**Six-wheeled robot with a manipulator arm, for radiation accidents**

**Who needs it and why**
- Regional radiation emergency teams must find sources, inspect damage and move small objects without sending people in.
- The operator stays outside the building.

**Goals**
- Drive over rubble and up building stairs, then work with the arm from a steady stand.
- Show the direction of gamma sources, both from the vehicle and close up.
- Go on working where radio fails.

**Targets**
- Volume: 6 a year.
- Passes an opening 1,100 mm wide.
- Mass: 255 kg ready to drive.
- Payload: 10 kg, held 1.8 m from the arm's turning axis on a level floor.
- Grips objects up to 130 mm across.
- Climbs stairs of 35°; drives at 0.5 m/s on the level.
- Ground clearance between the tyres: 100 mm.
- Overview of the work from at least 1.3 m above the ground.
- Works 400 m from the operator.
- Runs 2 hours on its own supply at a mean 600 W, on the team's standard 24 V.
- Outdoor use from −20 to 45 °C, in rain, and hosed down after each job.
- One stop action, or loss of the link, halts all motion and holds the arm.

**Must fit**
- The team's tools: flange ISO 9409-1-50-4-M6, with four M6 on a 50 mm circle, a 31.5 mm recess and a 6 mm dowel.

**Cost and maker**
- Build cost: at most €160,000 each.
- The maker is a special-vehicle workshop that does sheet metal and machining.
- There is no budget for moulds, dies or casting patterns.
- Two fitters build each robot.

The designer's answer:

**What stairs and reach ask for**

- Stairs: I size the drives for 266 kg, my estimate of the finished robot. At 35° I estimate 72 % of the normal load on the rear axle. Each rear wheel then needs 266 × 9.81 × sin 35° × 0.36 × 0.198 m = 107 N m.
- Arm: 10 kg at the full 2.04 m from the shoulder is 200 N m. The arm's own weight brings this to an estimated 510 N m.

**Standing on six wheels**

1. **Three hinge points carry the hull.** Each side has a rocker with the front and middle wheels, and a cross beam carries the rear pair. Rigid axles would lift wheels off rubble; sprung arms would let the robot sway under the manipulator. The rockers swing ±25°, which moves each axle 215 × sin 25° = 91 mm. The beam swings ±15°. Axles 430 mm apart leave 34 mm between tyres.

2. **The rockers lock.** The turret stands 30 mm ahead of the rocker pivots, so with free rockers a forward reach leaves almost no margin against tipping. A spring-applied tooth brake of 400 N m on each rocker moves the support forward to the front axle. Straight ahead, each holds up to 276 × 9.81 / 2 × 0.215 = 291 N m; an arm turned toward one front wheel loads that side's lock more, which is still to be worked out. The estimated margin against tipping straight ahead is then 1.6, and about 1.5 once the robot is 11 kg lighter.

3. **Each hub has its own motor.** Chains from two hull motors would have to cross the moving pivots; here only cables do. A 0.95 N m motor with 160:1 gearing gives 152 N m before losses, rated 120. The 80 mm gearmotor slides into a spindle of 82 mm bore, and this sets the 100 × 140 × 25 taper rollers, not the load. The wheels steer by skidding, because steering them would add at least four geared axes to the price.

4. **Tyres are 396 mm.** The hub drum is 166 mm across, so 115 mm stays clear below it. A 350 mm tyre would leave 92 mm and miss the target.

**A narrow hull with a wide deck**

5. **The hull is 364 mm wide**, between rockers and locks, under a 580 mm deck. It is welded from 5052 sheet on a 10 mm floor, with 6061 posts and ribs. A cast hull would need a pattern that six a year can't repay.

**An arm that folds over the deck**

6. **Shoulder, elbow and wrist share one fork pattern.** Each has a strain wave reducer, a 3:1 belt, and a motor beside the axis. On the axis, the 150 mm shoulder motor would stand out from the side of the joint; beside it, the motor lies back through the fork. One pattern for three joints also saves programming and jigs.

7. **Reducers set the ratings:**

| Axis | Needed, N m | Rated, N m | Motor × gearing, before losses |
|---|---|---|---|
| Turret, as if at full reach on a 10° slope | 550 × sin 10° = 96 (estimate) | 200 | 2.1 × 160 = 336 |
| Shoulder | 510 (estimate) | 580 | 2.1 × 480 = 1,008 |
| Elbow | 279 (estimate) | 280 | 1.1 × 480 = 528 |
| Forearm roll, wrist bent 90° | 69 (estimate) | 100 | 1.0 × 160 = 160 |
| Wrist pitch | 69 (estimate) | 100 | 0.35 × 480 = 168 |
| Gripper roll, load 150 mm off axis | 10 × 9.81 × 0.15 = 15 | 30 | 0.42 × 160 = 67 |
| Mast | 2 kg head and two rods: 16 | 25 | bought unit |
| Camera and detector servos | 0.5 kg × 50 mm: 0.25 | 2 | bought unit |

The 100 × 90 × 3 mm upper tube sees 18 MPa at its screw holes, and about 3 × 18 = 54 MPa at their edges; 6061-T6 bears about 95 MPa in fatigue. The turret's crossed roller bearing takes about 550 N m. Its ten inner M5 screws, on a 97 mm circle, then pull with at most 4 × 550 / (10 × 0.097) = 2.3 kN each, against a preload of about 7 kN in class 8.8.

8. **Slip rings cross the turret and the gripper roll.** A cable fixed at both ends of the turret drive would twist 170° in 0.17 m, about 1,000° per metre; robot cable bears 180 to 360. The forearm roll has room outside, so a free loop serves there.

9. **The jaws stay parallel.** A self-locking screw moves a crosshead with 2,400 N. Cranks of 30 and 130 mm turn this into 2,400 / 2 × 30 / 130 = 277 N on each jaw. At a friction of 0.5, 10 kg needs 98 N. The jaws open to 150 mm.

**Seeing, power and stopping**

10. **The survey camera rides on a parallelogram mast.** Rods of 695 mm raise it by 85° to 1.49 m and keep its head level. A fixed post of that height would stand in the arm's way. The mast can rise only after the arm has turned off it. A detector turns on the deck, and the gripper carries a separate gamma viewer.

11. **The tether carries 800 V.** Its 500 m leave 100 m for stairs and detours. Two 0.5 mm² cores have 35 Ω, so 0.9 A loses 32 V. At 24 V, 600 W would need 25 A, which this cable can't carry. A converter on board feeds the 24 V system. Both cores lie inside an earth braid. Rubble can cut the sheath, so the operator's console watches the insulation between cores and braid. It switches the 800 V off when this falls below 80 kΩ, which would let 10 mA through, or when the converter's modem falls silent.

12. **Two 12.8 V, 60 Ah lithium iron phosphate batteries** in series weigh 15 kg and bear 125 A. Lead-acid ones would weigh 39 kg and give only about 70 % of their rating at 25 A, so 1,440 Wh × 0.7 / 600 W = 1.7 hours. They would be cheaper and could be charged in frost, which lithium cells can't without heating, so each battery has its own heater. The tether's converter charges them at a fixed 28 V; a charger for lead-acid would raise its voltage in frost.

13. **The stop chain cuts every drive.** The button's two contacts are the two channels of a safety relay, which is fed through the computer's link watchdog. The relay drops two contactors and every driver's enable line, and springs set the brakes.

**How it is made**

- Hull, rockers and beam: cut, welded, then machined at their seats, because welding moves them. The hood is cut, bent and welded.
- Joint housings, hubs and covers: milled or turned 6061; output flanges and spindles are 7075.
- Suspension: ground stainless 303 pins in greased phosphor bronze bushes.
- Rims: two halves spun from 5052 over a mandrel and bolted round a bought tyre.
- Bought: motors, reducers, bearings, slip rings, brakes, seals, batteries, electronics, cameras and detectors.

**Cables**

- Wheel cables enter the rockers and beam through glands, with free loops for the swing.
- One 10 mm bus cable climbs the arm to the forearm roll, and two 6 mm cables go on from there; fused splitters feed the branches.
- The batteries vent outside through a hose.

**Order of assembly**

1. Weld, machine and paint the frames; fit pivots, struts and stops.
2. Build the hubs on the bench, pressing the bearing cups into warmed drums; slide on rockers and beam.
3. Fit drives, batteries and power panel.
4. Build the turret drive into the deck on the bench, and close the hull.
5. Add reel, hood, wheels and mast.
6. Build the arm outward, then lay the harness, close the front plate and test the stop chain.

For service, the front plate gives access to drives and computer, the hatch frees the batteries, and each rocker drive has a cap over its plug.

**Check against the brief**

The model below still lacks the lighter hub bearings and deck, and brake resistors for the wheel drives; it can't be released before all of these are settled.

- Opening 1,100 mm: met, 1,000 mm over the tyres.
- Mass 255 kg: missed. I estimate 266 kg, still to be weighed; the six wheels with their drives weigh most, about 90 kg, and the batteries add 15 kg. At least 11 kg must come out of the hub bearings, which weigh 12 × 1.14 = 14 kg in all, and the 12 mm deck. What each can spare is still to be worked out.
- 10 kg at 1.8 m: the reach is met, at 2.13 m from the turning axis. The lift isn't shown: the elbow has almost no margin, 279 of 280 N m by estimate. The forearm must be weighed and, if need be, the elbow's reducer enlarged before the lift is tested.
- Grip 130 mm: met, 150 mm.
- Stairs of 35°: to be tested. The rear wheels need 107 of their 120 N m, and grip depends on the steps. The way down is to be tested too, because full or frozen batteries refuse the current that the wheels return. At full speed that is up to 266 × 9.81 × sin 35° × 0.62 = 928 W, and the only brake resistor, on the elbow, takes 30 W. The wheel drives need their own, which isn't in the model yet. Whether the robot tips when it goes down nose first must be calculated too.
- Speed 0.5 m/s: met, 0.62 m/s at 30 rpm.
- Clearance 100 mm: met between the tyres, 115 mm under the hub drums on level ground, which leaves the tyres 15 mm to sink. The stone guards on the wheels hang lower, at 92 mm, but lie within the tyres' width.
- View from 1.3 m: met, 1.49 m with the mast fully raised.
- 400 m: met in length by the 500 m tether; the data link over tether and radio is to be tested, and so is the console's cut-out.
- 2 hours at 600 W: met on paper. 25.6 × 60 = 1,536 Wh last 2.6 hours, so the batteries need to give only 1,200 / 1,536 = 78 % of their rating; frost is to be tested.
- −20 to 45 °C, rain and hosing: to be tested; the hull has a port for a leak test.
- Tool flange: met, with four M6 on a 50 mm circle, a 31.5 mm recess and a 6 mm dowel.
- Stop and link loss: to be tested on each robot.
- Rubble and the direction of gamma sources: to be tested, the latter with a known source.
- Two fitters: not shown; the deck with its turret drive must be weighed for lifting.
- Cost: not costed; parts and hours must be priced against the €160,000 before release. Skid steering, one fork pattern, spun rims and a welded hull serve it.

Weak spots that stay open, and that the teams must still be asked about:

- On a 10° slope, 10 kg can be held only to about 0.5 m from the turret (estimate). With lead-acid batteries it would be 1.1 m. The lighter ones lie 0.58 m behind the front axle and take up to 24 × 9.81 × 0.58 = 137 N m off what holds the robot down; arm and load pull with 550 / 2.13 = 258 N m per metre of reach, so 0.53 m are lost. The computer's tilt sensor stops the arm at 0.5 m, before the robot can tip; the 11 kg that must still come out shorten this limit by another 0.2 m, so the stop must then be set to 0.3 m. With its wrist straight, the folded arm holds a load 0.89 m from the turret, so the robot mustn't drive onto such a slope with 10 kg in that pose.
- The 10 kg includes the gamma viewer whenever the gripper holds it.
- With the viewer gripped, and turret and wrist straight ahead, the folded arm reaches 0.77 m ahead of the front tyres.

design.py (build123d, millimetres) builds the pieces and their assembly, and ends with product, the parts list, where each made piece names the folder of its shop programs. Part 1 of 7:

FILE: design.py
"""Six-wheeled emergency robot with a six-axis manipulator. Front is -y, the mast side +x."""
import math
from contextlib import contextmanager
from functools import cache
from types import SimpleNamespace as Sizes

from build123d import *


# ---------------------------------------------------------------- fasteners
PITCH = {3: 0.5, 4: 0.7, 5: 0.8, 6: 1.0, 8: 1.25, 10: 1.5, 12: 1.5, 16: 1.5, 22: 1.5}  # M12 and up: glands and panel parts
TAP_DRILL = {3: 2.5, 4: 3.3, 5: 4.2, 6: 5.0, 8: 6.8, 10: 8.5, 12: 10.5, 16: 14.5, 22: 20.5}
CLEAR = {3: 3.4, 4: 4.5, 5: 5.5, 6: 6.6, 8: 9.0, 10: 11.0}
HEAD = {3: 5.5, 4: 7.0, 5: 8.5, 6: 10.0, 8: 13.0, 10: 16.0}
COUNTERBORE = {3: 6.5, 4: 8.0, 5: 10.0, 6: 11.0, 8: 15.0, 10: 18.0}
SLIP, MILLED_SLIP = 0.05, 0.15  # play of a pilot or a running fit, and of a pilot that is milled
LIGHT, FIRM, TIGHT, HEAVY = 0.01, 0.02, 0.04, 0.08  # interference of small bearings, journals, other press fits, wear sleeves and bushes
PANEL_PLAY = 0.5  # in the hole of a switch or an antenna that a nut holds
EDGE = 0.5  # lead-in on turned edges and on seats
EDGE_BREAK = 0.3  # chamfer on the cut edges of plates that a hand meets
CONNECTOR = {  # keyed round plugs by their thread: body, length when straight, height and reach of the outlet when angled, and length of the thread
    8: Sizes(d=10, length=20, high=9, reach=14, thread=6),
    12: Sizes(d=15, length=30, high=13, reach=20, thread=7),
    17: Sizes(d=21, length=26, high=13, reach=24, thread=8),
}
CONNECTOR_PITCH = 1

# ---------------------------------------------------------------- wheels; "_AT" is the distance from the centre plane
TYRE_R, TYRE_HALF, KNOB_H, KNOB_ROWS = 198, 85, 9, 18  # as it stands on this rim; there is room for the nominal section of 203
AXLE_Z, AXLE_PITCH, WHEEL_AT = TYRE_R, 430, 415
BEAD_D, RIM_D, RIM_DEPTH, RIM_T, RIM_BEND, RIM_HEEL = 178, 212, 73, 3, 6, 6
WHEEL_PILOT, WHEEL_PCD, RIM_PCD, VALVE_D, VALVE_Z = 60, 90, 140, 8.5, 40
SOCKET_AT, SOCKET_L, SOCKET_D, SOCKET_BORE, SOCKET_WALL = 246, 44, 140, 124, 10
CAP_T, CAP_PCD = 4, 132
HUB_CONE, CONE_PLAY = (113, 122, 127, 3), 0.03  # the cones of the wheel bearings stand still, and slide on the spindle
SPINDLE_AT = SOCKET_AT + SOCKET_L
SPINDLE_L, SPINDLE_COLLAR, SPINDLE_PILOT, SPINDLE_BORE, SPINDLE_PCD = 92, 24, 90, 82, 104
HUB_BEARING, HUB_SEAL, SHIM_T = (100, 140, 25), (120, 150, 12), 0.5  # taper roller 32920, lip seal and the shims that set the play
DRUM_GRIP, DRUM_SEAT_UNDER = 0.1, 0.04  # the cups turn under load; their seats are toleranced under size, so the aluminium drum still grips them when hot
DRUM_SEAT = HUB_BEARING[1] - DRUM_GRIP
DRUM_D, DRUM_WAIST, DRUM_GAP, DRUM_PCD, HUB_FLANGE_T, HUB_BOSS_L = 166, 154, 2, 151, 12, 18
GUARD_Z, GUARD_T, GUARD_COLLAR, GUARD_PCD = 42, 2, (186, 6), 177
DRUM_L = WHEEL_AT - RIM_T - HUB_FLANGE_T - SPINDLE_AT - DRUM_GAP
WHEEL_MOTOR = Sizes(d=80, length=126, flange=118, flange_t=8, pcd=91, nose=(74, 16), collar=30, carrier=44, socket_r=21, socket_at=103)
WHEEL_SPLINE, SPLINE_PLAY, SHAFT_FLOAT = (21, 25, 5), 0.2, 1  # ISO 14, 6 x 21 x 25; it floats, so that the gearbox carries torque only
HUB_CAP, HUB_CAP_PCD = (56, 5), 42
WEAR_WALL, WEAR_L = 1, 18  # the lip seals run on stainless sleeves

# ---------------------------------------------------------------- suspension
PIVOT_Y, PIN_D, PIN_PLAY = -AXLE_PITCH / 2, 40, 0.1
ROCKER_SWING, BEAM_SWING = 25, 15
ROCKER_TUBE, BEAM_TUBE, TUBE_WALL, TUBE_CORNER, BEAM_CORNER = (80, 40), (60, 60), 4, 6, 3
BOSS_D, BUSH_D, BUSH_L, BUSH_FLANGE, BUSH_T, END_PLAY = 60, 46, 18, 56, 7, 0.6  # a V-ring sits on each open flange
GREASE_AT, GREASE_HOLE, GREASE_GROOVE = 45, 4, (3, 1)  # from the nipple in a pin's end to the room between its bushes, and out along them
BEAM_BOSS_D, BEAM_BOSS_L, BEAM_CUP = 53, 74, (80, 89)
BLOCK_L, BLOCK_T, BLOCK_DROP, BLOCK_BOLTS, BLOCK_SINK, BLOCK_PIN = 104, 40, 30, 38, 1, 12
SPRING_PIN_L, SPRING_PIN_BORE = 60, 7.5  # the cross pins are coiled, and spring out against block and axle
SPACER_L, WASHER_D, WASHER_T = 22, 68, 5
LOCK = Sizes(d=136, length=36, hub=60, hub_l=33, pcd=116, angles=(-30, 0, 30, 150, 180, 210), seat_t=12, lead=42)  # a tooth brake on the hull side of each rocker
KEY, KEY_SINK = (12, 8, 32), 5  # DIN 6885 B, two in each lock
ROCKER_X, ROCKER_BOSS_L = SOCKET_AT + SOCKET_L / 2, 78
LOCK_AT = ROCKER_X - ROCKER_TUBE[1] / 2 - LOCK.seat_t
LOCK_HUB_AT, AXLE_END = LOCK_AT - BUSH_T - LOCK.hub_l, LOCK_AT + ROCKER_BOSS_L + BUSH_T + END_PLAY
FOOT_D, FOOT_T, STRUT_CRANK = 62, 12, (74, 114)  # the front strut steps inward over the lock
FOOT_AT, BEAM_END = LOCK_HUB_AT - FOOT_T, BEAM_BOSS_L / 2 + BUSH_T + END_PLAY / 2
BUFFER_D, BUFFER_L, ROCKER_STOP, BEAM_STOP = 36, 46, 85, 150
STOP_PIN_D, STOP_FLANGE, STOP_SPIGOT = 24, (34, 3), (20, 4)  # inside the buffers
ROCKER_GLAND, BEAM_GLAND = 52, 75
CROSS_BAR_T, CROSS_BAR_Y = 15, AXLE_PITCH + BEAM_END + WASHER_T
CROSS_BAR_BOLTS = (228, 252)

# ---------------------------------------------------------------- hull and deck
HULL_HALF, HULL_FRONT, HULL_REAR = 182, -385, 378
FLOOR_Z, FLOOR_T, FRAME_T, FRAME_W, SKIN_T, SKIN_SET = 230, 10, 10, 26, 4, 3
POST, POST_CORNER = 30, 4
RIB, RIB_WALL, RIB_Y = (20, 40), 3, (-300, -130, 80)  # behind buffers and lifting knobs
DECK_Z, DECK_T, DECK_HALF, DECK_FRONT, DECK_REAR = 620, 12, 290, -390, 400
WALL_Z, FRAME_Z = FLOOR_Z + FLOOR_T, DECK_Z - DECK_T - FRAME_T
HULL_MID, HULL_L = (HULL_FRONT + HULL_REAR) / 2, HULL_REAR - HULL_FRONT
CORD_D, CORD_SET, GROOVE_W, GROOVE_DEPTH = 3, 20, 4, 2.3  # sealing cords
DECK_CORD = (2 * (HULL_HALF - CORD_SET), HULL_L - 2 * CORD_SET, 12)
FRONT_FRAME_T, FRONT_FRAME_W, GASKET_T, FRONT_SEAM = 8, 24, 1.5, 1  # the front plate is a cover over drives and computer
FRONT_HALF, FRONT_FRAME_Y = HULL_HALF - POST, HULL_FRONT + SKIN_SET + SKIN_T + GASKET_T
HATCH, HATCH_Y, HATCH_T, HATCH_LEDGE, HATCH_EDGE = (332, 324), 192, 4, 22, 7.5  # lies on the deck, over batteries and fuses
HATCH_CORD, HATCH_Z, HATCH_THREAD = (HATCH[0] - 34, HATCH[1] - 34, 17), DECK_Z + HATCH_T, 7.5  # its screws stand outside the cord, in blind holes
SIDE_BOSS, STRUT_W, STRUT_T, STRUT_TOP = 40, 44, 30, 545
STRUT_AT = SOCKET_AT - 2 - STRUT_T
REAR_STRUT = ((286, 285), (322, 535))
DOUBLER_Y, TEST_PORT, LASHING_D, STRUT_EYE, STAY_EYES = (236, 316), (-340, 318), 8, 84, [(533, 285), (552, 310)]
DECK_NOTCH = (60, 12)
KNOB_AT = (80, 515)
ISOLATOR_AT, ISOLATOR_D = (128, 280), 34
SIDE_GLANDS = [(PIVOT_Y + s * ROCKER_GLAND, 410) for s in (-1, 1)]
REAR_GLANDS = {"left": BEAM_GLAND, "right": -BEAM_GLAND, "tether": -38, "beacon": 0, "reel": 38, "mast": 135, "wind": -112}
REAR_GLAND_Z, VENT_AT, GAS_AT = 565, (-132, 505), (-132, 445)
DECK_SCREWS = [(s * (HULL_HALF - 8), y) for s in (1, -1) for y in (-330, -100, 120, 320)] + [(s * 70, y) for s in (1, -1) for y in (HULL_FRONT + 8, HULL_REAR - 8)]
BLOCKS = [(s * (FOOT_AT - SPACER_L - BLOCK_T / 2), PIVOT_Y, 90) for s in (1, -1)] + [(0, y, 0) for y in (224, AXLE_PITCH - BEAM_END - WASHER_T - SPACER_L - BLOCK_T / 2)]  # x, y, turn

# ---------------------------------------------------------------- inside the hull
BATTERY, BATTERY_Y, TERMINAL = (258, 166, 215), (65, 233), (100, 44)  # the rear one lifts out by the hatch, then the front one slides to its place
TRAY_T, TRAY_L, TRAY_Y = 5, 356, sum(BATTERY_Y) / 2
CLAMP, FOAM, FOAM_GAP = (302, 30, 8), (200, 30, 6), 4  # a bar across the middle of each battery holds it down on a pad
CLAMP_SLEEVE, POST_SIZE, BOOT = (250, 1), (18, 14), (26, 26)  # the bar is insulated, and each post is covered
PILLAR_X, PILLAR_L, PANEL_PILLAR_L = 140, BATTERY[2] + FOAM_GAP + CLAMP_SLEEVE[1] - TRAY_T, 245
PILLARS, PANEL_PILLARS = ([(s * PILLAR_X, y) for s in (1, -1) for y in rows] for rows in (BATTERY_Y, (-15, 35)))
PANEL_T, PANEL, PANEL_TONGUE = 5, (150, -35, 50), (120, 96)  # half width, front and back; the tongue carries the fuses under the hatch
EARTH_AT, LUG_T, LUG_L = (-146, -60), 1, 16
EAR_T, EAR = 4, 7  # mounting ears of bought boxes
DRIVE, DRIVE_PLATE, DRIVE_PLATE_Y = (96, 28, 78), (270, 320), -195
DRIVE_SPOTS = [(x, y) for y in (-309, -278, -247) for x in (65, -65)]
DRIVE_PLATE_SCREWS = [(sx * 112, DRIVE_PLATE_Y + sy * 152) for sx in (1, -1) for sy in (1, -1)]
FLOOR_UNITS = {  # size, place; all that runs warm stands on the drive plate, which lies flat on the floor and is cooled through it
    "Computer": ((120, 100, 45), (-60, -180)),
    "Tether converter": ((110, 70, 45), (-64, -88)),
    "Safety relay": ((70, 28, 78), (50, -340)),
    "CAN hub": ((70, 28, 78), (-50, -340)),
    "Line contactor": ((50, 46, 62), (54, -208)),
    "Main contactor": ((50, 46, 62), (85, -159)),
    "Precharge resistor": ((50, 16, 16), (85, -126)),
    "Terminal strip": ((90, 24, 30), (72, -103)),
    "Bus block": ((110, 40, 36), (64, -69)),
}
PANEL_UNITS = {
    "Radio modem": ((110, 64, 28), (-62, 10)),
    "Main fuse": ((66, 28, 30), (60, 74)),
    "Branch fuses": ((50, 22, 30), (-60, 74)),
}
STOP_BOARD, STOP_BOARD_AT, STOP_BOARD_HOLES, BOARD_T, BOARD_LIFT = (110, 80), (68, 8), (100, 70), 1.6, 8
STOP_PLUGS = {"supply": (-36, 31), "computer": (-18, 31), "radio": (18, 31), "beacon": (36, 31), "watchdog": (-34, -31), "relay": (-12, -31), "line coil": (14, -31), "main coil": (36, -31)}

# ---------------------------------------------------------------- on the deck
JUNCTION, JUNCTION_AT, JUNCTION_FUSES = (110, 64, 50), (52, -4), 24
JUNCTION_SOCKETS = 13  # in its far end, so that plugs stand clear of the turret
JUNCTION_ROOM, JUNCTION_CORD, JUNCTION_SCREWS = (74, 44), (100, 54, 10), [(43, 0), (-43, 0)]
DECK_CAMERA_AT, STOP_BUTTON_AT, ANTENNA_AT = (132, 100), (-120, 260), (-120, 170)
DECK_GLANDS = {"mast": (130, 310), "detector": (-120, -70)}
DETECTOR_AT, PEDESTAL_H = (-248, -225), 50
RAIL, RAIL_WALL, RAIL_X, RAIL_FRONT, RAIL_REAR = (40, 60), 6, 232, 270, 780
RAIL_Z, RAIL_IN, RAIL_OUT = DECK_Z + RAIL[1] / 2, RAIL_X - RAIL[0] / 2, RAIL_X + RAIL[0] / 2
RAIL_DECK_BOLTS, RAIL_FLOOR_BOLTS, RAIL_STAY_BOLTS, RAIL_MAST_BOLTS = (295, 380), (620, 760), (580, 735), (422, 528)
STAY_T = 8
HOOD_FRONT, HOOD_REAR, HOOD_TOP, HOOD_T, REEL_FLOOR_T = 545, 785, 895, 2, 3
REEL_Y, REEL_Z = (HOOD_FRONT + HOOD_REAR) / 2, 770
REEL_CORE, REEL_HALF, REEL_D, REEL_FLANGE_T, REEL_PCD, COIL_D = 80, 188, 216, 3, 62, 196
REEL_COLLAR, REEL_STUB, REEL_SCREWS = 44, (22, 15), 17  # the axle's stubs lie in slots of the stays, and its leads leave outside them
BEACON, BEACON_SCREWS, BEACON_WAY = (150, 56, 54), 50, 18
GRIP_AT, GRIP_SCREWS, HOOD_SLOT = (660, 700), 14, (44, 5, 738)
TETHER_LEAD, REEL_LEAD, BEACON_LEAD, WIND_LEAD = (-RAIL_X, REEL_Y), (RAIL_X, REEL_Y), (0, HOOD_FRONT + 15), (-130, 660)
CLIP, CLIP_LIFT, CLIPS_Z, CLIPS_Y = 16, 4.5, (720, 830), (595, 635)  # hold the beacon's lead to the hood, off the turning coil
TETHER_D, TETHER_Z = 4, REEL_Z - COIL_D / 2
WIND = Sizes(front=747, back=779, height=30, carriage=30, stroke=184, screws=150, motor=(WIND_LEAD[0], 700), bell=20)  # the level wind, under the hood

# ---------------------------------------------------------------- camera mast and pan units
MAST_L, MAST_ROD, MAST_EYE, MAST_X, MAST_RISE = 695, (14, 12), 26, 277, 85
MAST_LOW, MAST_HIGH = (460, 650), (490, 672)  # y and z of the two pivots
MAST_SQUARE, MAST_PIN, MAST_PAD_X, MAST_WASHER, MAST_GAP = 10, 8, 298, (8.4, 16, 1.6), 2
MAST_CLAMP = Sizes(tail=20, low=-10, high=8, slit=1.5, screw=14)  # draws the drive rod's eye tight on the square
MAST_DRIVE = Sizes(d=66, length=50, motor=40, motor_at=29, motor_end=108)
MAST_DRIVE_SCREWS = [(532, 690), (532, 672), (520, 634)]
MAST_CABLE, MAST_TIES, TIE_W, TIE_T, TIE_HEAD = 6, (150, 325, 500), 2.5, 1, 4.5  # ties hold the cable on top of the drive rod, so far from its pivot
MAST_CABLE_LIFT = (MAST_ROD[0] + MAST_CABLE) / 2 + 0.1
MAST_REST_Y, MAST_REST_T, MAST_REST_SCREWS = 100, 16, (266, 281)
HEAD_AT, HEAD_Z, HEAD_IN, HEAD_SPLITTER = (248, -264), (628, 680), 212, (238, -207)
PAN_D, PAN_H, PAN_TOP, PAN_BORE, PAN_PCD = 72, 55, 6, 50, 61
SERVO = Sizes(d=40, length=30, pcd=30, shaft=8, reach=16)
YOKE_BASE, YOKE_IN, YOKE_T, TILT_Z = 10, -10, 8, 60
CAMERA, CAMERA_WALL, CAMERA_FLOOR, CAMERA_BOSS, LID_T, MODULE_SCREWS = (80, 50, 44), 7, 4, (22, 8), 2, 22
WINDOW_D, WINDOW_T = 26, 2
CAN_D, CAN_H, CAN_BORE, CAN_PCD, CAN_BASE_T = 64, 48, 50, 57, 5
PAN_ANGLE, DETECTOR_ANGLE = -40, -100  # headings from +x

# ---------------------------------------------------------------- arm; its own frame has x forward, y to the drive cases
ARM_Y, SLEW = -245, 28
ROLL_ANGLE, WRIST_ANGLE, TOOL_ANGLE = -17, 32, -5
SHOULDER_X, SHOULDER_Z, UPPER_L, ELBOW_RISE, ELBOW_LEAN = 90, 770, 620, 30, 20
FOREARM_RISE, FOREARM_START, FOREARM_L, ROLL_DROP = 102, 90, 520, 18
UPPER_TUBE, FOREARM_TUBE, LINK_WALL, LINK_CORNER = (100, 90), (80, 80), 3, 8
SHOULDER_NECK, ELBOW_NECK, WRIST_NECK = 92, 112, 56
UPPER_TUBE_L = UPPER_L - SHOULDER_NECK - ELBOW_NECK
PLUG_L, PLUG_PLAY, PLUG_COLLAR, PLUG_RELIEF, PLUG_BOLTS, PLUG_SPREAD, PLUG_THREAD = 60, 0.4, 6, 6.5, (22, 48), 20, 15  # inside the tubes
LINK_GLAND, GROMMET, SMALL_GROMMET = 85, (16, 10), (8, 4)  # hole and bore of the grommets
TURRET_T, TURRET_R, TURRET_PAD = 14, 62, 24
NOSE_SPLITTER, FOREARM_GLAND, WRIST_SPLITTER = (16, 42), 74, 92
NOSE_PLUG = Sizes(d=18, z=30, angle=105)  # the way to the socket of the forearm's roll motor
ELBOW_SPLITTER, ELBOW_POCKET, ELBOW_POCKET_FLOOR = (85, 20), (70, 100, -4, 54), 29
POCKET_COVER, POCKET_COVER_T, POCKET_GLANDS, POCKET_SCREWS = (65, 105, -16, 66), 3, [(85, 15), (85, 42)], [(85, -10), (85, 60)]
PULLEY_CAP, FLUTE = (24, 40, 12), (24, 3)
NOSE_L, NOSE_TOP, NOSE_HALF, NOSE_FLANGE_T, NOSE_WALL = 70, 62, 47, 14, 10
SLEEVE_L, SLEEVE_BORE, SLEEVE_FLANGE_T, SLEEVE_SPIGOT, WRIST_PLATE_T, SLEEVE_BOLTS = 102, 88, 16, 12, 8, 17
SHORT_GLAND = 5  # thread of the wrist body's gland, which ends clear of the roll motor's plug
LOBE_BORE = 32  # the lobe of the wrist plate is hollow behind
WRIST_YOKE_L, WRIST_PILOT, SLEEVE_SCREWS = 110, 24, (45, 135, 225, 315)
SPLITTER, SPLITTER_SCREWS = (46, 24, 20), 15

# Strain wave component sets, 160:1; all below is inside the joints
GEAR40 = Sizes(name="40", d=135, t=17, pcd=120, bolt=6, cup=102, length=53, bore=32, boss=64, boss_t=9, boss_pcd=50, boss_bolt=10, boss_n=8)
GEAR32 = Sizes(name="32", d=110, t=14, pcd=100, bolt=5, cup=82, length=44, bore=26, boss=52, boss_t=7, boss_pcd=40, boss_bolt=8, boss_n=8)
GEAR25 = Sizes(name="25", d=85, t=10, pcd=75, bolt=4, cup=64, length=37, bore=20, boss=40, boss_t=6, boss_pcd=30, boss_bolt=6, boss_n=8)
GEAR20 = Sizes(name="20", d=70, t=8, pcd=62, bolt=3, cup=51, length=33.5, bore=16, boss=32, boss_t=5, boss_pcd=24, boss_bolt=5, boss_n=8)
GEAR_RATIO, SPLINE_BOLTS, CUP_WALL, CUP_PILOT_L, WAVE_T = 160, 16, 0.8, 3, 14
SHAFT_D, SHAFT_L, SHAFT_FLAT = 10, 28.5, 1
SHOULDER_MOTOR = Sizes(d=52, length=150, pilot=24, pcd=42, bolt=4)
ELBOW_MOTOR = Sizes(d=42, length=140, pilot=22, pcd=35, bolt=3)
WRIST_MOTOR = Sizes(d=42, length=110, pilot=22, pcd=35, bolt=3)
GRIP_MOTOR = Sizes(d=32, length=64, pilot=16, pcd=26, bolt=3)
# A slip ring sits on the back of each hollow motor. A tube from the output flange turns its shaft and carries that shaft's lead, so no cable twists
TURRET_SLIP_RING = Sizes(d=56, length=64, pilot=24, shaft=18, pcd=76, bolt=4, angle=-90, lead=10, outlet=42, tube=12, tube_seat=24)
HAND_SLIP_RING = Sizes(d=22, length=40, pilot=18, shaft=13, pcd=44, bolt=3, angle=180, lead=4, outlet=30, tube=8, tube_seat=15)
SLIP_RING_PILOT_L, SLIP_RING_HUB, SLIP_RING_PORT, SLIP_RING_SCREW, SLIP_RING_THREAD, SLIP_RING_GAP = 2, 10, 2, 12, 10, 1
CABLE_TUBE_WALL, CABLE_TUBE_EDGE, CABLE_TUBE_BOND = 0.8, 0.2, 0.1
DOG_W, DOG_L, DOG_PLAY, DOG_FLOAT = 4, 6, 0.4, 1  # two dogs in a slip ring's shaft lie in a slot across the tube's end
TURRET_MOTOR = Sizes(d=90, length=90, shaft=22, way=13, slip_ring=TURRET_SLIP_RING)  # torque motors with a flange; 'way' is the bore of a fixed sleeve through the hollow shaft
FOREARM_MOTOR = Sizes(d=66, length=60, shaft=SHAFT_D, way=0, slip_ring=None)
HAND_MOTOR = Sizes(d=55, length=54, shaft=16, way=9, slip_ring=HAND_SLIP_RING)
WEB, LEDGE, CARRIER_LUG_T, MOTOR_FLANGE_T, CHAMBER, COVER_T, COVER_LIP = 10, 5, 4, 5, 22, 4, 1.5
PULLEY_Z, PULLEY_W, PULLEY_BORE, BELT_W = 11, 18, 14, 15
BELT_TAKE_UP, WIDE_WASHER = 1.5, {3: (3.2, 9, 1), 4: (4.3, 12, 1.6)}  # each belt's motor slides so far either way; hardened washers DIN 7349 bridge its wide screw holes
INPUT_BEARING, FAR_BEARING, BEARING_CAP = (12, 21, 5), (40, 62, 12), (36, 46, 2)  # 6801 and 61908
INPUT_SEAT, FAR_SEAT = round(INPUT_BEARING[1] - LIGHT, 2), round(FAR_BEARING[1] - TIGHT, 2)
FAR_T, FAR_RELIEF, FAR_WINDOW, MAGNET, JOURNAL_END = 18, 2.5, 28, (6, 3), 1.5
ENCODER_D, ENCODER_PCD, ENCODER_CAP, ENCODER_CAP_PCD, ENCODER_CAP_H = 43, 35, 78, 70, 14
BRAKE_CAN = (64, 56)
ELBOW_CAP, ELBOW_CAP_PCD, BREATHER_SET = 54, 45, 14
PROBE_AT, PROBE_L = (85, 80), 26  # along the rear flank of the shoulder's case, and along its axis


def fork_sizes(**given):
    """A fork joint: z along its axis from the middle of the hub, x toward its motor."""
    j = Sizes(**given)
    j.big, j.small = (n * j.pitch / math.pi for n in j.teeth)
    run = j.belt - math.pi * (j.big + j.small) / 2
    j.centres = (run + math.sqrt(run**2 - 2 * (j.big - j.small) ** 2)) / 4
    j.seat = j.gap + j.bearing[2] + 1 + j.gear.t  # where the circular spline lies against the web
    j.top, j.bearing_seat = j.seat + WEB + CHAMBER, round(j.bearing[1] - TIGHT, 2)
    j.bolts = [(x, s * y) for x, y in j.bolt_rows for s in (1, -1)]
    j.dowels = [(j.dowel_at[0], s * j.dowel_at[1]) for s in (1, -1)]
    j.cover_screws = [((j.r - 4) * math.cos(math.radians(a)), (j.r - 4) * math.sin(math.radians(a))) for a in j.rim] + [(x, s * y) for x, y in j.flank for s in (1, -1)] + j.dowels
    return j


SHOULDER = fork_sizes(name="Shoulder", gear=GEAR40, motor=SHOULDER_MOTOR, gap=40, bearing=(110, 140, 16), r=74, drum=120, foot=(133, 46), root=64,
                      pitch=5, teeth=(48, 16), belt=365, slot=29, bolt=8, bolt_rows=((78, 38), (122, 34)), dowel=8, dowel_at=(100, 38), rim=range(75, 286, 30), flank=[(52, 59)])
ELBOW = fork_sizes(name="Elbow", gear=GEAR32, motor=ELBOW_MOTOR, gap=40, bearing=(90, 115, 13), r=63, drum=100, foot=(122, 45), root=54,
                   pitch=5, teeth=(48, 16), belt=345, slot=29, bolt=6, bolt_rows=((68, 37), (111, 33)), dowel=6, dowel_at=(89, 37), rim=range(75, 286, 70), flank=[])
WRIST = fork_sizes(name="Wrist", gear=GEAR25, motor=WRIST_MOTOR, gap=33, bearing=(75, 95, 10), r=52, drum=58, foot=(105, 41), root=46,
                   pitch=3, teeth=(54, 18), belt=264, slot=24, bolt=5, bolt_rows=((58, 33), (95, 33)), dowel=5, dowel_at=(76, 33), rim=range(75, 286, 70), flank=[])

# Roll joints: z along the axis toward the motor, from the circular spline's seat
ROLL_GAP, ROLL_BACK, FLANGE_T, TURRET_SEAL, WIDE_BUSH_L = 2, 8, 14, (110, 130, 12), 11
SLEWING = Sizes(name="Turret", gear=GEAR32, motor=TURRET_MOTOR, bearing=(80, 165, 22), split=120, room=128, d=172, inner=(97, 5, 10), outer=(148, 5, 10), way=14,
                flange=TURRET_SEAL[0] - 2 * WEAR_WALL + HEAVY, pcd=64, bolt=8, bolt_n=6, bolt_start=30, recess=40, dowel=8, dowel_angle=0, spigot=116)
FOREARM_ROLL = Sizes(name="Forearm roll", gear=GEAR25, motor=FOREARM_MOTOR, bearing=(55, 120, 15), split=82, room=96, d=124, inner=(65, 5, 8), outer=(105, 5, 8), way=10,
                     flange=80, pcd=63, bolt=6, bolt_n=4, bolt_start=45, recess=40, dowel=6, dowel_angle=90, spigot=88)  # ISO 9409-1-63-4-M6
ROLL = Sizes(name="Roll", gear=GEAR20, motor=HAND_MOTOR, bearing=(35, 95, 15), split=64, room=72, d=100, inner=(45, 4, 8), outer=(83, 4, 8), way=10,
             flange=63, pcd=50, bolt=6, bolt_n=4, bolt_start=45, recess=31.5, dowel=6, dowel_angle=90, spigot=74)  # ISO 9409-1-50-4-M6

# ---------------------------------------------------------------- gripper; x forward from the tool flange, y across the jaws
GRIP_HALF, PLATE_T, BASE_L, BASE_HALF, BASE_SCREW = 26, 4, 20, 35, 29
BULKHEADS, BULKHEAD_T, BULKHEAD_HALF, BULKHEAD_SCREW = (86, 146), 12, 24, 18
CRANK_AT, FINGER_SPREAD, FINGER_L, CRANK_ARM, FINGER_T, FINGER_EYE, FINGER_PIN, FINGER_PLAY = (116, 50), 26, 130, 30, 5, 22, 8, 0.2
FINGER_SEAT = FINGER_PIN - FIRM  # the eyes grip their m6 pins
JAW_HALF = GRIP_HALF - FINGER_T - 2 * FINGER_PLAY
JAW_SET, JAW_L, PAD, JAW_OPEN = 36.5, 95, (50, 18, 4), 150
JAW_VEE, PAD_AT = 15, 12  # each jaw has a shallow vee with a pad on either flank
VEE_DEPTH = JAW_HALF * math.tan(math.radians(JAW_VEE))
LEAD_D, LEAD, NUT_D, NUT_FLANGE, CROSSHEAD_L = 10, 2, 16, 22, 22
GRIP_WAY, GRIP_SLOT, GRIP_PLUGS = 18, (10, 14), (64, 38)  # the plug of the hand's cable passes the base, so the gripper comes off its flange
GRIP_CAMERA, GRIP_CAMERA_X, CAMERA_POSTS, CAMERA_POST = (34, 100), 104, (76, 126), (8, 55)

# ---------------------------------------------------------------- gamma viewer; z forward from the back of its heel plate
VIEWER_X, VIEWER_D, VIEWER_WALL, VIEWER_L, CAGE, CAGE_T, CAGE_BAR, CAGE_L = 288, 90, 3, 276, 104, 6, 10, 186
VIEWER_NOSE_D, VIEWER_CAP_T, VIEWER_RIBS, HANDLE = 98, 5, 5, (88, 22)
VIEWER_GUSSET = (80, 5)
PAD_SQUEEZE, NOTCH_PLAY = 0.4, 0.4
VIEWER_SEAT, VIEWER_SPIGOT, VIEWER_CUSHION, VIEWER_SCREWS = 85, 16, 30, (90, 210, 330)
HEEL_PARTS = {"Viewer antenna": (12, (0, 26)), "Viewer switch": (12, (-16, -12)), "Service socket": (16, (16, -12))}  # thread, place


# ================================================================ features
UP, DOWN, EAST, WEST, NORTH, SOUTH = (0, 0, 1), (0, 0, -1), (1, 0, 0), (-1, 0, 0), (0, 1, 0), (0, -1, 0)
ON_BASE = (Align.CENTER, Align.CENTER, Align.MIN)
CUT = Mode.SUBTRACT


def sin(degrees):
    return math.sin(math.radians(degrees))


def cos(degrees):
    return math.cos(math.radians(degrees))


def level(z):
    return Plane.XY.offset(z)


def polar(d, angles, centre=(0, 0)):
    return [(centre[0] + d / 2 * cos(a), centre[1] + d / 2 * sin(a)) for a in angles]


def circle_of(d, n, start=0, centre=(0, 0)):
    return polar(d, [start + 360 * k / n for k in range(n)], centre)


def corners(dx, dy, centre=(0, 0)):
    return [(centre[0] + sx * dx, centre[1] + sy * dy) for sx in (1, -1) for sy in (1, -1)]


def on_z(z, spots):
    return [(x, y, z) for x, y in spots]


def on_x(x, spots):
    return [(x, y, z) for y, z in spots]


def on_y(y, spots):
    return [(x, y, z) for x, z in spots]


def contour(steps, edge=EDGE):
    """Half section of a turned piece through (diameter, z), its outside corners chamfered."""
    points = [Vector(d / 2, 0, z) for d, z in steps]
    trios = list(zip(points[-1:] + points[:-1], points, points[1:] + points[:1]))
    hand = sum(b.cross(c).Y for _, b, c in trios)
    outline = []
    for a, b, c in trios:
        into, out = (b - a).normalized(), (c - b).normalized()
        size = min(edge, (b - a).length * 0.3, (c - b).length * 0.3)
        square = into.cross(out).Y * hand > 0 and abs(into.dot(out)) < 0.01
        outline += [b - into * size, b + out * size] if edge and square and b.X > 0 else [b]
    return Face(Wire.make_polygon(outline))


def turn(steps, edge=EDGE, mode=Mode.ADD):
    revolve(contour(steps, edge), Axis.Z, mode=mode)


def ring(bore, d, z0, z1, edge=EDGE):
    turn([(bore, z0), (d, z0), (d, z1), (bore, z1)], edge)


def bore(spots, face, steps):
    """Stepped holes into a face that looks toward 'face', as (diameter, depth) from the mouth down."""
    section = contour([(0, 0), *[(d, -z) for d, z in steps], *([(0, -steps[-1][1])] if steps[-1][0] else [])], 0)
    with Locations(*[Plane(p, z_dir=face).location for p in spots]):
        add(Solid.revolve(section, 360, Axis.Z), mode=CUT)


def drill(spots, face, d, depth, blind=False):
    bore(spots, face, [(d, 0), (d, depth), *([(0, depth + d * 0.18)] if blind else [])])


def seat(spots, face, d, depth):
    """A flat-bottomed bore with a lead-in."""
    bore(spots, face, [(d + 2 * EDGE, 0), (d, EDGE), (d, depth)])


def tap(spots, face, m, depth, blind=True):
    core, end = TAP_DRILL[m], depth + 2 * PITCH[m]
    bore(spots, face, [(m, 0), (m, depth), *([(core, depth), (core, end), (0, end + core * 0.18)] if blind else [])])


def dowel_hole(spots, face, d, depth):
    """Reamed, with the drill running on below."""
    pilot, end = d - 0.2, depth + 1
    bore(spots, face, [(d, 0), (d, depth), (pilot, depth), (pilot, end), (0, end + pilot * 0.18)])


def counterbore(spots, face, m, through, sunk=None):
    sunk = sunk or m + 0.5
    bore(spots, face, [(COUNTERBORE[m], 0), (COUNTERBORE[m], sunk), (CLEAR[m], sunk), (CLEAR[m], through)])


def countersink(spots, face, m, through):
    bore(spots, face, [(2.24 * m, 0), (CLEAR[m], (2.24 * m - CLEAR[m]) / 2), (CLEAR[m], through)])


def holes(spots, d):
    """Round holes in the sketch in hand."""
    with Locations(*spots):
        Circle(d / 2, mode=CUT)


def span(x0, x1, y0, y1, r=0, mode=Mode.ADD):
    """A rectangle between four edges, in the sketch in hand."""
    with Locations(((x0 + x1) / 2, (y0 + y1) / 2)):
        RectangleRounded(abs(x1 - x0), abs(y1 - y0), r, mode=mode) if r else Rectangle(abs(x1 - x0), abs(y1 - y0), mode=mode)


def block(x0, x1, y0, y1, z0, z1, mode=Mode.ADD):
    with Locations(((x0 + x1) / 2, (y0 + y1) / 2, (z0 + z1) / 2)):
        Box(abs(x1 - x0), abs(y1 - y0), abs(z1 - z0), mode=mode)


def wrap(*rounds):
    """The outline that a band takes round circles (x, y, r), given counter-clockwise."""
    lines = []
    for (x0, y0, r0), (x1, y1, r1) in zip(rounds, rounds[1:] + rounds[:1]):
        a = math.atan2(y1 - y0, x1 - x0) - math.acos((r0 - r1) / math.hypot(x1 - x0, y1 - y0))
        lines.append((a, Vector(x0 + r0 * math.cos(a), y0 + r0 * math.sin(a)), Vector(x1 + r1 * math.cos(a), y1 + r1 * math.sin(a))))
    edges = []
    for (x, y, r), (a, _, start), (b, end, onward) in zip(rounds, lines[-1:] + lines[:-1], lines):
        mid = a + (b - a) % math.tau / 2
        edges += [Edge.make_three_point_arc(start, (x + r * math.cos(mid), y + r * math.sin(mid)), end), Edge.make_line(end, onward)]
    return Face(Wire(edges))


def box_tube(w, h, wall, corner, z0, z1):
    with BuildSketch(level(z0)) as section:
        RectangleRounded(w, h, corner)
        span(wall - w / 2, w / 2 - wall, wall - h / 2, h / 2 - wall, max(corner - wall, 0), CUT)
    extrude(section.sketch, z1 - z0)


def flatted(d, z0, z1, mode=Mode.ADD, flat=SHAFT_FLAT):
    """A shaft, or its bore, with a flat toward +x."""
    with BuildSketch(level(z0)) as section:
        Circle(d / 2)
        span(d / 2 - flat, d, -d, d, mode=CUT)
    extrude(section.sketch, z1 - z0, mode=mode)


def wheel_spline(play, z0, z1, mode=Mode.ADD):
    minor, major, tooth = WHEEL_SPLINE
    with BuildSketch(level(z0)) as section:
        Circle((minor + play) / 2)
        for angle in (0, 60, 120):
            Rectangle(major + 2 * play, tooth + play / 2, rotation=angle)
    extrude(section.sketch, z1 - z0, mode=mode)


def cord_band(line, width, z, at=(0, 0)):
    """A band along the rounded rectangle that a sealing cord lies on."""
    length, breadth, r = line
    with BuildSketch(level(z), mode=Mode.PRIVATE) as band, Locations(at):
        RectangleRounded(length + width, breadth + width, r + width / 2)
        RectangleRounded(length - width, breadth - width, r - width / 2, mode=CUT)
    return band.sketch


def stop_height(reach, half_depth, swing):
    """Height of a buffer that a swinging tube meets at the end of its swing."""
    return AXLE_Z + reach * sin(swing) / cos(swing) + (half_depth + BUFFER_D / 2) / cos(swing)


ROCKER_STOP_Z = stop_height(ROCKER_STOP, ROCKER_TUBE[0] / 2, ROCKER_SWING)
BEAM_STOP_Z = stop_height(BEAM_STOP, BEAM_TUBE[0] / 2, BEAM_SWING)
BLOCK_SCREWS = [(x + s * BLOCK_BOLTS * cos(a), y + s * BLOCK_BOLTS * sin(a)) for x, y, a in BLOCKS for s in (1, -1)]
TERMINALS = [(s * TERMINAL[0], y + k * TERMINAL[1]) for y, k in zip(BATTERY_Y, (1, -1)) for s in (1, -1)]
FRONT_SCREWS = [(x, z) for k, x in enumerate((-140, -47, 47, 140)) for n, z in enumerate((252, 363, 475, 586)) if k in (0, 3) or n in (0, 3)]
LOCK_SCREWS, RIM_SCREWS, HUB_CAP_SCREWS, GUARD_SCREWS = polar(LOCK.pcd, LOCK.angles), circle_of(RIM_PCD, 6), circle_of(HUB_CAP_PCD, 3), circle_of(GUARD_PCD, 6)
CAP_SCREWS, WHEEL_MOTOR_SCREWS, ELBOW_CAP_SCREWS = circle_of(CAP_PCD, 12, 15), circle_of(WHEEL_MOTOR.pcd, 8), circle_of(ELBOW_CAP_PCD, 6)
AXLE_SCREWS = [(0, s * REEL_SCREWS) for s in (1, -1)]
WIND_SCREWS = corners(WIND.screws, 8, (0, (WIND.front + WIND.back) / 2))
HATCH_SCREWS = [spot for x, y in ((HATCH[0] / 2 - HATCH_EDGE, HATCH[1] / 2 - HATCH_EDGE), (HATCH[0] / 2 - HATCH_EDGE, 45), (53, HATCH[1] / 2 - HATCH_EDGE)) for spot in corners(x, y, (0, HATCH_Y))]
LID_SCREWS = corners(CAMERA[0] / 2 - 4.5, CAMERA[1] / 2 - 4.5)
PAN_SCREWS = circle_of(PAN_PCD, 3, 60)
PLATE_SCREWS = [(BASE_L / 2, s * BASE_SCREW) for s in (1, -1)] + [(x + BULKHEAD_T / 2, s * BULKHEAD_SCREW) for x in BULKHEADS for s in (1, -1)]
FINGER_ROOTS = [(CRANK_AT[0], s * (CRANK_AT[1] + k * FINGER_SPREAD)) for s in (1, -1) for k in (0, 1)]
SIGNAL_SOCKET = 13  # from the axis of a fork's motor
TURRET_SOCKET, HAND_SOCKET = ((r.d + CONNECTOR[12].d) / 2 + SLIP_RING_GAP for r in (TURRET_SLIP_RING, HAND_SLIP_RING))  # beside the slip rings
ONWARD_PLUG = 110  # heading of the plug that feeds the hand's slip ring
SOCKETS = {  # of each motor: thread, place and facing, and the way that an angled plug points; the first takes the power
    "Wheel gearmotor": [(17, (WHEEL_MOTOR.socket_r, 0, -WHEEL_MOTOR.socket_at), DOWN, EAST)],
    "Reel motor axle": [(17, (0, 0, s * (RAIL_IN - STAY_T + REEL_STUB[1])), (0, 0, s), EAST) for s in (1, -1)],
    "Level wind": [(8, (*WIND.motor, 20), SOUTH, None)],
    "Mast gearmotor": [(12, (MAST_HIGH[0], MAST_HIGH[1] - MAST_DRIVE.motor_end, MAST_DRIVE.motor_at), SOUTH, DOWN)],
    "Turret motor": [(12, (0, TURRET_SOCKET, TURRET_MOTOR.length), UP, None)],
    "Shoulder motor": [(12, (0, 0, SHOULDER_MOTOR.length), UP, SOUTH), (8, (0, SIGNAL_SOCKET, SHOULDER_MOTOR.length), UP, WEST)],
    "Elbow motor": [(12, (0, 0, ELBOW_MOTOR.length), UP, WEST), (8, (0, -SIGNAL_SOCKET, ELBOW_MOTOR.length), UP, WEST), (8, (0, SIGNAL_SOCKET, ELBOW_MOTOR.length), UP, NORTH)],
    "Forearm roll motor": [(12, (*polar(FOREARM_MOTOR.d - 2, [NOSE_PLUG.angle])[0], NOSE_PLUG.z + ROLL_BACK - WEB), (cos(NOSE_PLUG.angle), sin(NOSE_PLUG.angle), 0), None)],
    "Wrist pitch motor": [(12, (0, 0, WRIST_MOTOR.length), UP, (cos(68), sin(68), 0)), (8, (0, -SIGNAL_SOCKET, WRIST_MOTOR.length), UP, WEST)],
    "Gripper roll motor": [(12, (-HAND_SOCKET, 0, HAND_MOTOR.length), UP, WEST), (12, (HAND_SOCKET, 0, HAND_MOTOR.length), UP, (cos(ONWARD_PLUG), sin(ONWARD_PLUG), 0))],
    "Grip motor": [(m, (0, -GRIP_MOTOR.d / 2 - 1, BULKHEADS[0] - x), SOUTH, None) for m, x in zip((12, 8), GRIP_PLUGS)],
}
HAND_MOTOR_BACK = WEB - ROLL_BACK + HAND_MOTOR.length
WRIST_LEAD = HAND_MOTOR_BACK + CONNECTOR[12].high


def ears(size, at=(0, 0)):
    return [(at[0] + s * (size[0] / 2 + EAR), at[1]) for s in (1, -1)]


def drive_plate_ears():
    return [e for size, at in [*FLOOR_UNITS.values(), *[(DRIVE, at) for at in DRIVE_SPOTS]] for e in ears(size, at)]


def finger_angle(gap):
    return math.degrees(math.asin((gap / 2 + JAW_SET - CRANK_AT[1]) / FINGER_L))


def roll_face(j):
    """From the circular spline's seat to the output face."""
    return j.gear.length + ROLL_GAP + j.bearing[2] + FLANGE_T


def cable_tube_length(j):
    """From the floor of its seat in the output flange to its end in the slip ring."""
    return j.motor.slip_ring.tube_seat + j.gear.length - CUP_PILOT_L + WEB + j.motor.length + DOG_L


def cable_tube_bore(r):
    return r.tube - 2 * CABLE_TUBE_WALL


def slip_ring_bolts(r, angle=0):
    return circle_of(r.pcd, 2, 90 + angle)


def flange_bolts(j):
    return circle_of(j.pcd, j.bolt_n, j.bolt_start)


def ring_bolts(ring_sizes):
    pcd, _, n = ring_sizes
    return circle_of(pcd, n, 180 / n)


def spline_bolts(g, carrying=None):
    """Every fourth screw of a circular spline also holds what carries the wave generator, so that this goes in last and comes out first."""
    return [spot for k, spot in enumerate(circle_of(g.pcd, SPLINE_BOLTS)) if carrying in (None, k % 4 == 0)]


def radial(r, z, angles):
    """Spots round a cylinder, each with the way that it faces."""
    return [((r * cos(a), r * sin(a), z), (cos(a), sin(a), 0)) for a in angles]


def plug_bolts(start, way=1):
    return [(start + way * x, s * PLUG_SPREAD) for x in PLUG_BOLTS for s in (1, -1)]


# ================================================================ hull: one weldment
def make_hull_floor():
    with BuildPart() as p:
        with BuildSketch():
            span(-HULL_HALF, HULL_HALF, HULL_FRONT, HULL_REAR, POST_CORNER)
        extrude(amount=FLOOR_T)
        with BuildSketch(), Locations(*[Pos(x, y) * Rot(0, 0, a) for x, y, a in BLOCKS]):  # seats of the pivot blocks, cut in one plane after welding
            RectangleRounded(BLOCK_L + 10, BLOCK_T + 10, 7)
        extrude(amount=BLOCK_SINK, mode=CUT)
        countersink(on_z(FLOOR_T, BLOCK_SCREWS), UP, 10, FLOOR_T)
        tap(on_z(FLOOR_T, PILLARS + PANEL_PILLARS), UP, 8, FLOOR_T, False)
        tap(on_z(FLOOR_T, [*DRIVE_PLATE_SCREWS, EARTH_AT]), UP, 6, FLOOR_T, False)
    return p.part


def make_corner_post():
    with BuildPart() as p:
        box_tube(POST, POST, TUBE_WALL, POST_CORNER, 0, FRAME_Z - WALL_Z)
        drill([(POST / 2, 0, POST)], EAST, 4, TUBE_WALL)  # vent for welding
    return p.part


def make_wall_rib():
    with BuildPart() as p:
        box_tube(*RIB, RIB_WALL, RIB_WALL, 0, FRAME_Z - WALL_Z)
        drill([(RIB[0] / 2, 0, POST)], EAST, 4, RIB_WALL)  # vent for welding
    return p.part


def make_hull_side():
    with BuildPart() as p:
        with BuildSketch():
            span(HULL_FRONT + POST, HULL_REAR - POST, WALL_Z, FRAME_Z)
        extrude(amount=SKIN_T)
        tap(on_z(SKIN_T, SIDE_GLANDS), UP, 16, SKIN_T, False)
        tap(on_z(SKIN_T, [TEST_PORT]), UP, 6, SKIN_T, False)  # for the leak test; a screw closes it
    return p.part


def make_side_doubler():
    """Stiffens the wall round the bosses of the rear strut."""
    half = SIDE_BOSS / 2 + 0.3
    with BuildPart() as p:
        with BuildSketch():
            span(*DOUBLER_Y, WALL_Z, FRAME_Z)
            with Locations(*REAR_STRUT):
                Rectangle(2 * half, 2 * half, mode=CUT)
        extrude(amount=SKIN_SET)
    return p.part


def end_outline(seam):
    span(seam - FRONT_HALF, FRONT_HALF - seam, WALL_Z + seam, FRAME_Z - seam)

def front_opening():
    with BuildSketch(mode=Mode.PRIVATE) as opening:
        span(FRONT_FRAME_W - FRONT_HALF, FRONT_HALF - FRONT_FRAME_W, WALL_Z + FRONT_FRAME_W, FRAME_Z - FRONT_FRAME_W)
        holes([ISOLATOR_AT], ISOLATOR_D + 26)
        fillet(opening.vertices(), 8)
    return opening.sketch


def make_front_frame():
    """Carries the isolator, so the front plate comes off without a cable."""
    with BuildPart() as p:
        with BuildSketch():
            end_outline(0)
            add(front_opening(), mode=CUT)
            holes([ISOLATOR_AT], 22 + PANEL_PLAY)
        extrude(amount=FRONT_FRAME_T)
        tap(on_z(FRONT_FRAME_T, FRONT_SCREWS), UP, 4, FRONT_FRAME_T, False)
    return p.part


def make_front_gasket():
    with BuildPart() as p:
        with BuildSketch():
            end_outline(FRONT_SEAM)
            add(front_opening(), mode=CUT)
            holes([ISOLATOR_AT], ISOLATOR_D + 1)
            holes(FRONT_SCREWS, CLEAR[4])
        extrude(amount=GASKET_T)
    return p.part


def make_front_plate():
    with BuildPart() as p:
        with BuildSketch():
            end_outline(FRONT_SEAM)
            holes([ISOLATOR_AT], ISOLATOR_D + 1)
        extrude(amount=SKIN_T)
        countersink(on_z(SKIN_T, FRONT_SCREWS), UP, 4, SKIN_T)
    return p.part


def make_rear_plate():
    with BuildPart() as p:
        with BuildSketch():
            end_outline(0)
        extrude(amount=SKIN_T)
        tap(on_z(SKIN_T, [VENT_AT]), UP, 12, SKIN_T, False)
        tap(on_z(SKIN_T, [GAS_AT, *[(x, REAR_GLAND_Z) for x in REAR_GLANDS.values()]]), UP, 16, SKIN_T, False)
    return p.part


def make_top_frame():
    with BuildPart() as p:
        with BuildSketch():
            span(-HULL_HALF, HULL_HALF, HULL_FRONT, HULL_REAR, POST_CORNER)
            span(FRAME_W - HULL_HALF, HULL_HALF - FRAME_W, HULL_FRONT + FRAME_W, HULL_REAR - FRAME_W, 12, CUT)
        extrude(amount=FRAME_T)
        extrude(cord_band(DECK_CORD, GROOVE_W, FRAME_T, (0, HULL_MID)), -GROOVE_DEPTH, mode=CUT)
        tap(on_z(FRAME_T, DECK_SCREWS), UP, 6, FRAME_T, False)
    return p.part


def side_boss(top, recess=0, thread=20):
    length = top - HULL_HALF + SKIN_SET
    with BuildPart() as p:
        Box(SIDE_BOSS, SIDE_BOSS, length, align=ON_BASE)
        if recess:
            drill([(0, 0, length)], UP, STOP_SPIGOT[0], recess)
        tap([(0, 0, length - recess)], UP, 10, thread)
    return p.part


def make_stop_boss():
    return side_boss(STRUT_AT + STRUT_T, STOP_SPIGOT[1] + 0.5, 27)


def make_long_boss():
    return side_boss(STRUT_AT + STRUT_T)


def make_short_boss():
    return side_boss(STRUT_AT)


def make_battery_frame():
    with BuildPart() as p:
        with BuildSketch():
            RectangleRounded(BATTERY[0] + 48, TRAY_L, 6)
            RectangleRounded(BATTERY[0] + 3, BATTERY_Y[1] - BATTERY_Y[0] + BATTERY[1] + 3, 3, mode=CUT)
            holes([(x, y - TRAY_Y) for x, y in PILLARS + PANEL_PILLARS], CLEAR[8])
        extrude(amount=TRAY_T)
    return p.part


def make_battery_clamp():
    with BuildPart() as p:
        with BuildSketch():
            RectangleRounded(*CLAMP[:2], 6)
            holes([(s * PILLAR_X, 0) for s in (1, -1)], CLEAR[8])
        extrude(amount=CLAMP[2])
    return p.part


def make_deck():
    with BuildPart() as p:
        with BuildSketch():
            span(-DECK_HALF, DECK_HALF, DECK_FRONT, DECK_REAR, 14)
            with Locations((0, DECK_FRONT)):
                RectangleRounded(DECK_NOTCH[0], 2 * DECK_NOTCH[1], 6, mode=CUT)
            with Locations(JUNCTION_AT):
                RectangleRounded(JUNCTION_ROOM[0] - 6, JUNCTION_ROOM[1] - 4, 12, mode=CUT)
            with Locations((0, HATCH_Y)):
                RectangleRounded(HATCH[0] - 2 * HATCH_LEDGE, HATCH[1] - 2 * HATCH_LEDGE, 12, mode=CUT)
        extrude(amount=DECK_T)
        extrude(cord_band(HATCH_CORD, GROOVE_W, DECK_T, (0, HATCH_Y)), -GROOVE_DEPTH, mode=CUT)
        tap(on_z(DECK_T, HATCH_SCREWS), UP, 4, HATCH_THREAD)
        seat([(0, ARM_Y, DECK_T)], UP, TURRET_SEAL[1], DECK_T)
        countersink(on_z(DECK_T, DECK_SCREWS), UP, 6, DECK_T)
        tap([(x, ARM_Y + y, DECK_T) for x, y in ring_bolts(SLEWING.outer)], UP, SLEWING.outer[1], DECK_T, False)
        tap(on_z(DECK_T, [DECK_GLANDS["detector"]]), UP, 16, DECK_T, False)
        drill(on_z(DECK_T, [(s * RAIL_X, y) for s in (1, -1) for y in RAIL_DECK_BOLTS]), UP, CLEAR[6], DECK_T)
        drill(on_z(DECK_T, [(JUNCTION_AT[0] + x, JUNCTION_AT[1]) for x, _ in JUNCTION_SCREWS] + circle_of(PAN_PCD, 3, 0, DETECTOR_AT)), UP, CLEAR[4], DECK_T)
        drill(on_z(DECK_T, [(x, MAST_REST_Y) for x in MAST_REST_SCREWS]), UP, CLEAR[4], DECK_T)
    return p.part


def make_hatch():
    with BuildPart() as p:
        with BuildSketch():
            with Locations((0, HATCH_Y)):
                RectangleRounded(*HATCH, HATCH_EDGE)
            holes([DECK_CAMERA_AT], CAMERA_BOSS[0] + PANEL_PLAY)
            holes([STOP_BUTTON_AT], 22 + PANEL_PLAY)
            holes([ANTENNA_AT], 16 + PANEL_PLAY)
        extrude(amount=HATCH_T)
        countersink(on_z(HATCH_T, HATCH_SCREWS), UP, 4, HATCH_T)
        tap(on_z(HATCH_T, [DECK_GLANDS["mast"]]), UP, 16, HATCH_T, False)
        drill(on_z(HATCH_T, [(DECK_CAMERA_AT[0], DECK_CAMERA_AT[1] + s * MODULE_SCREWS) for s in (1, -1)]), UP, CLEAR[3], HATCH_T)
    return p.part


def make_drive_plate():
    with BuildPart() as p:
        with BuildSketch():
            with Locations((0, DRIVE_PLATE_Y)):
                RectangleRounded(*DRIVE_PLATE, 8)
            holes(DRIVE_PLATE_SCREWS, CLEAR[6])
        extrude(amount=PANEL_T)
        tap(on_z(PANEL_T, drive_plate_ears()), UP, 4, PANEL_T, False)
    return p.part


def make_power_panel():
    with BuildPart() as p:
        with BuildSketch():
            span(-PANEL[0], PANEL[0], *PANEL[1:], 8)
            span(-PANEL_TONGUE[0], PANEL_TONGUE[0], 0, PANEL_TONGUE[1], 8)
            holes(PANEL_PILLARS, CLEAR[8])
        extrude(amount=PANEL_T)
        tap(on_z(PANEL_T, [e for size, at in PANEL_UNITS.values() for e in ears(size, at)]), UP, 4, PANEL_T, False)
        tap(on_z(PANEL_T, corners(STOP_BOARD_HOLES[0] / 2, STOP_BOARD_HOLES[1] / 2, STOP_BOARD_AT)), UP, 3, PANEL_T, False)
    return p.part


def make_stop_board():
    with BuildPart() as p:
        with BuildSketch():
            Rectangle(*STOP_BOARD)
            holes(corners(STOP_BOARD_HOLES[0] / 2, STOP_BOARD_HOLES[1] / 2), 3.2)
        extrude(amount=BOARD_T)
    return p.part


# ================================================================ suspension
def make_pivot_block():
    top, half = FLOOR_Z + BLOCK_SINK - AXLE_Z, BLOCK_L / 2
    with BuildPart() as p:
        with BuildSketch(level(-BLOCK_T / 2)) as side:
            Polygon((-half, -4), (-24, -BLOCK_DROP), (24, -BLOCK_DROP), (half, -4), (half, top), (-half, top), align=None)
            fillet(side.vertices().filter_by(lambda v: v.Y < 0), 8)
        extrude(amount=BLOCK_T)
        for s, face in ((1, UP), (-1, DOWN)):
            seat([(0, 0, s * BLOCK_T / 2)], face, PIN_D, BLOCK_T / 2)
        tap(on_y(top, [(s * BLOCK_BOLTS, 0) for s in (1, -1)]), NORTH, 10, 24)
        drill([(0, -BLOCK_DROP, 0)], SOUTH, BLOCK_PIN, BLOCK_DROP + top)
    return p.part
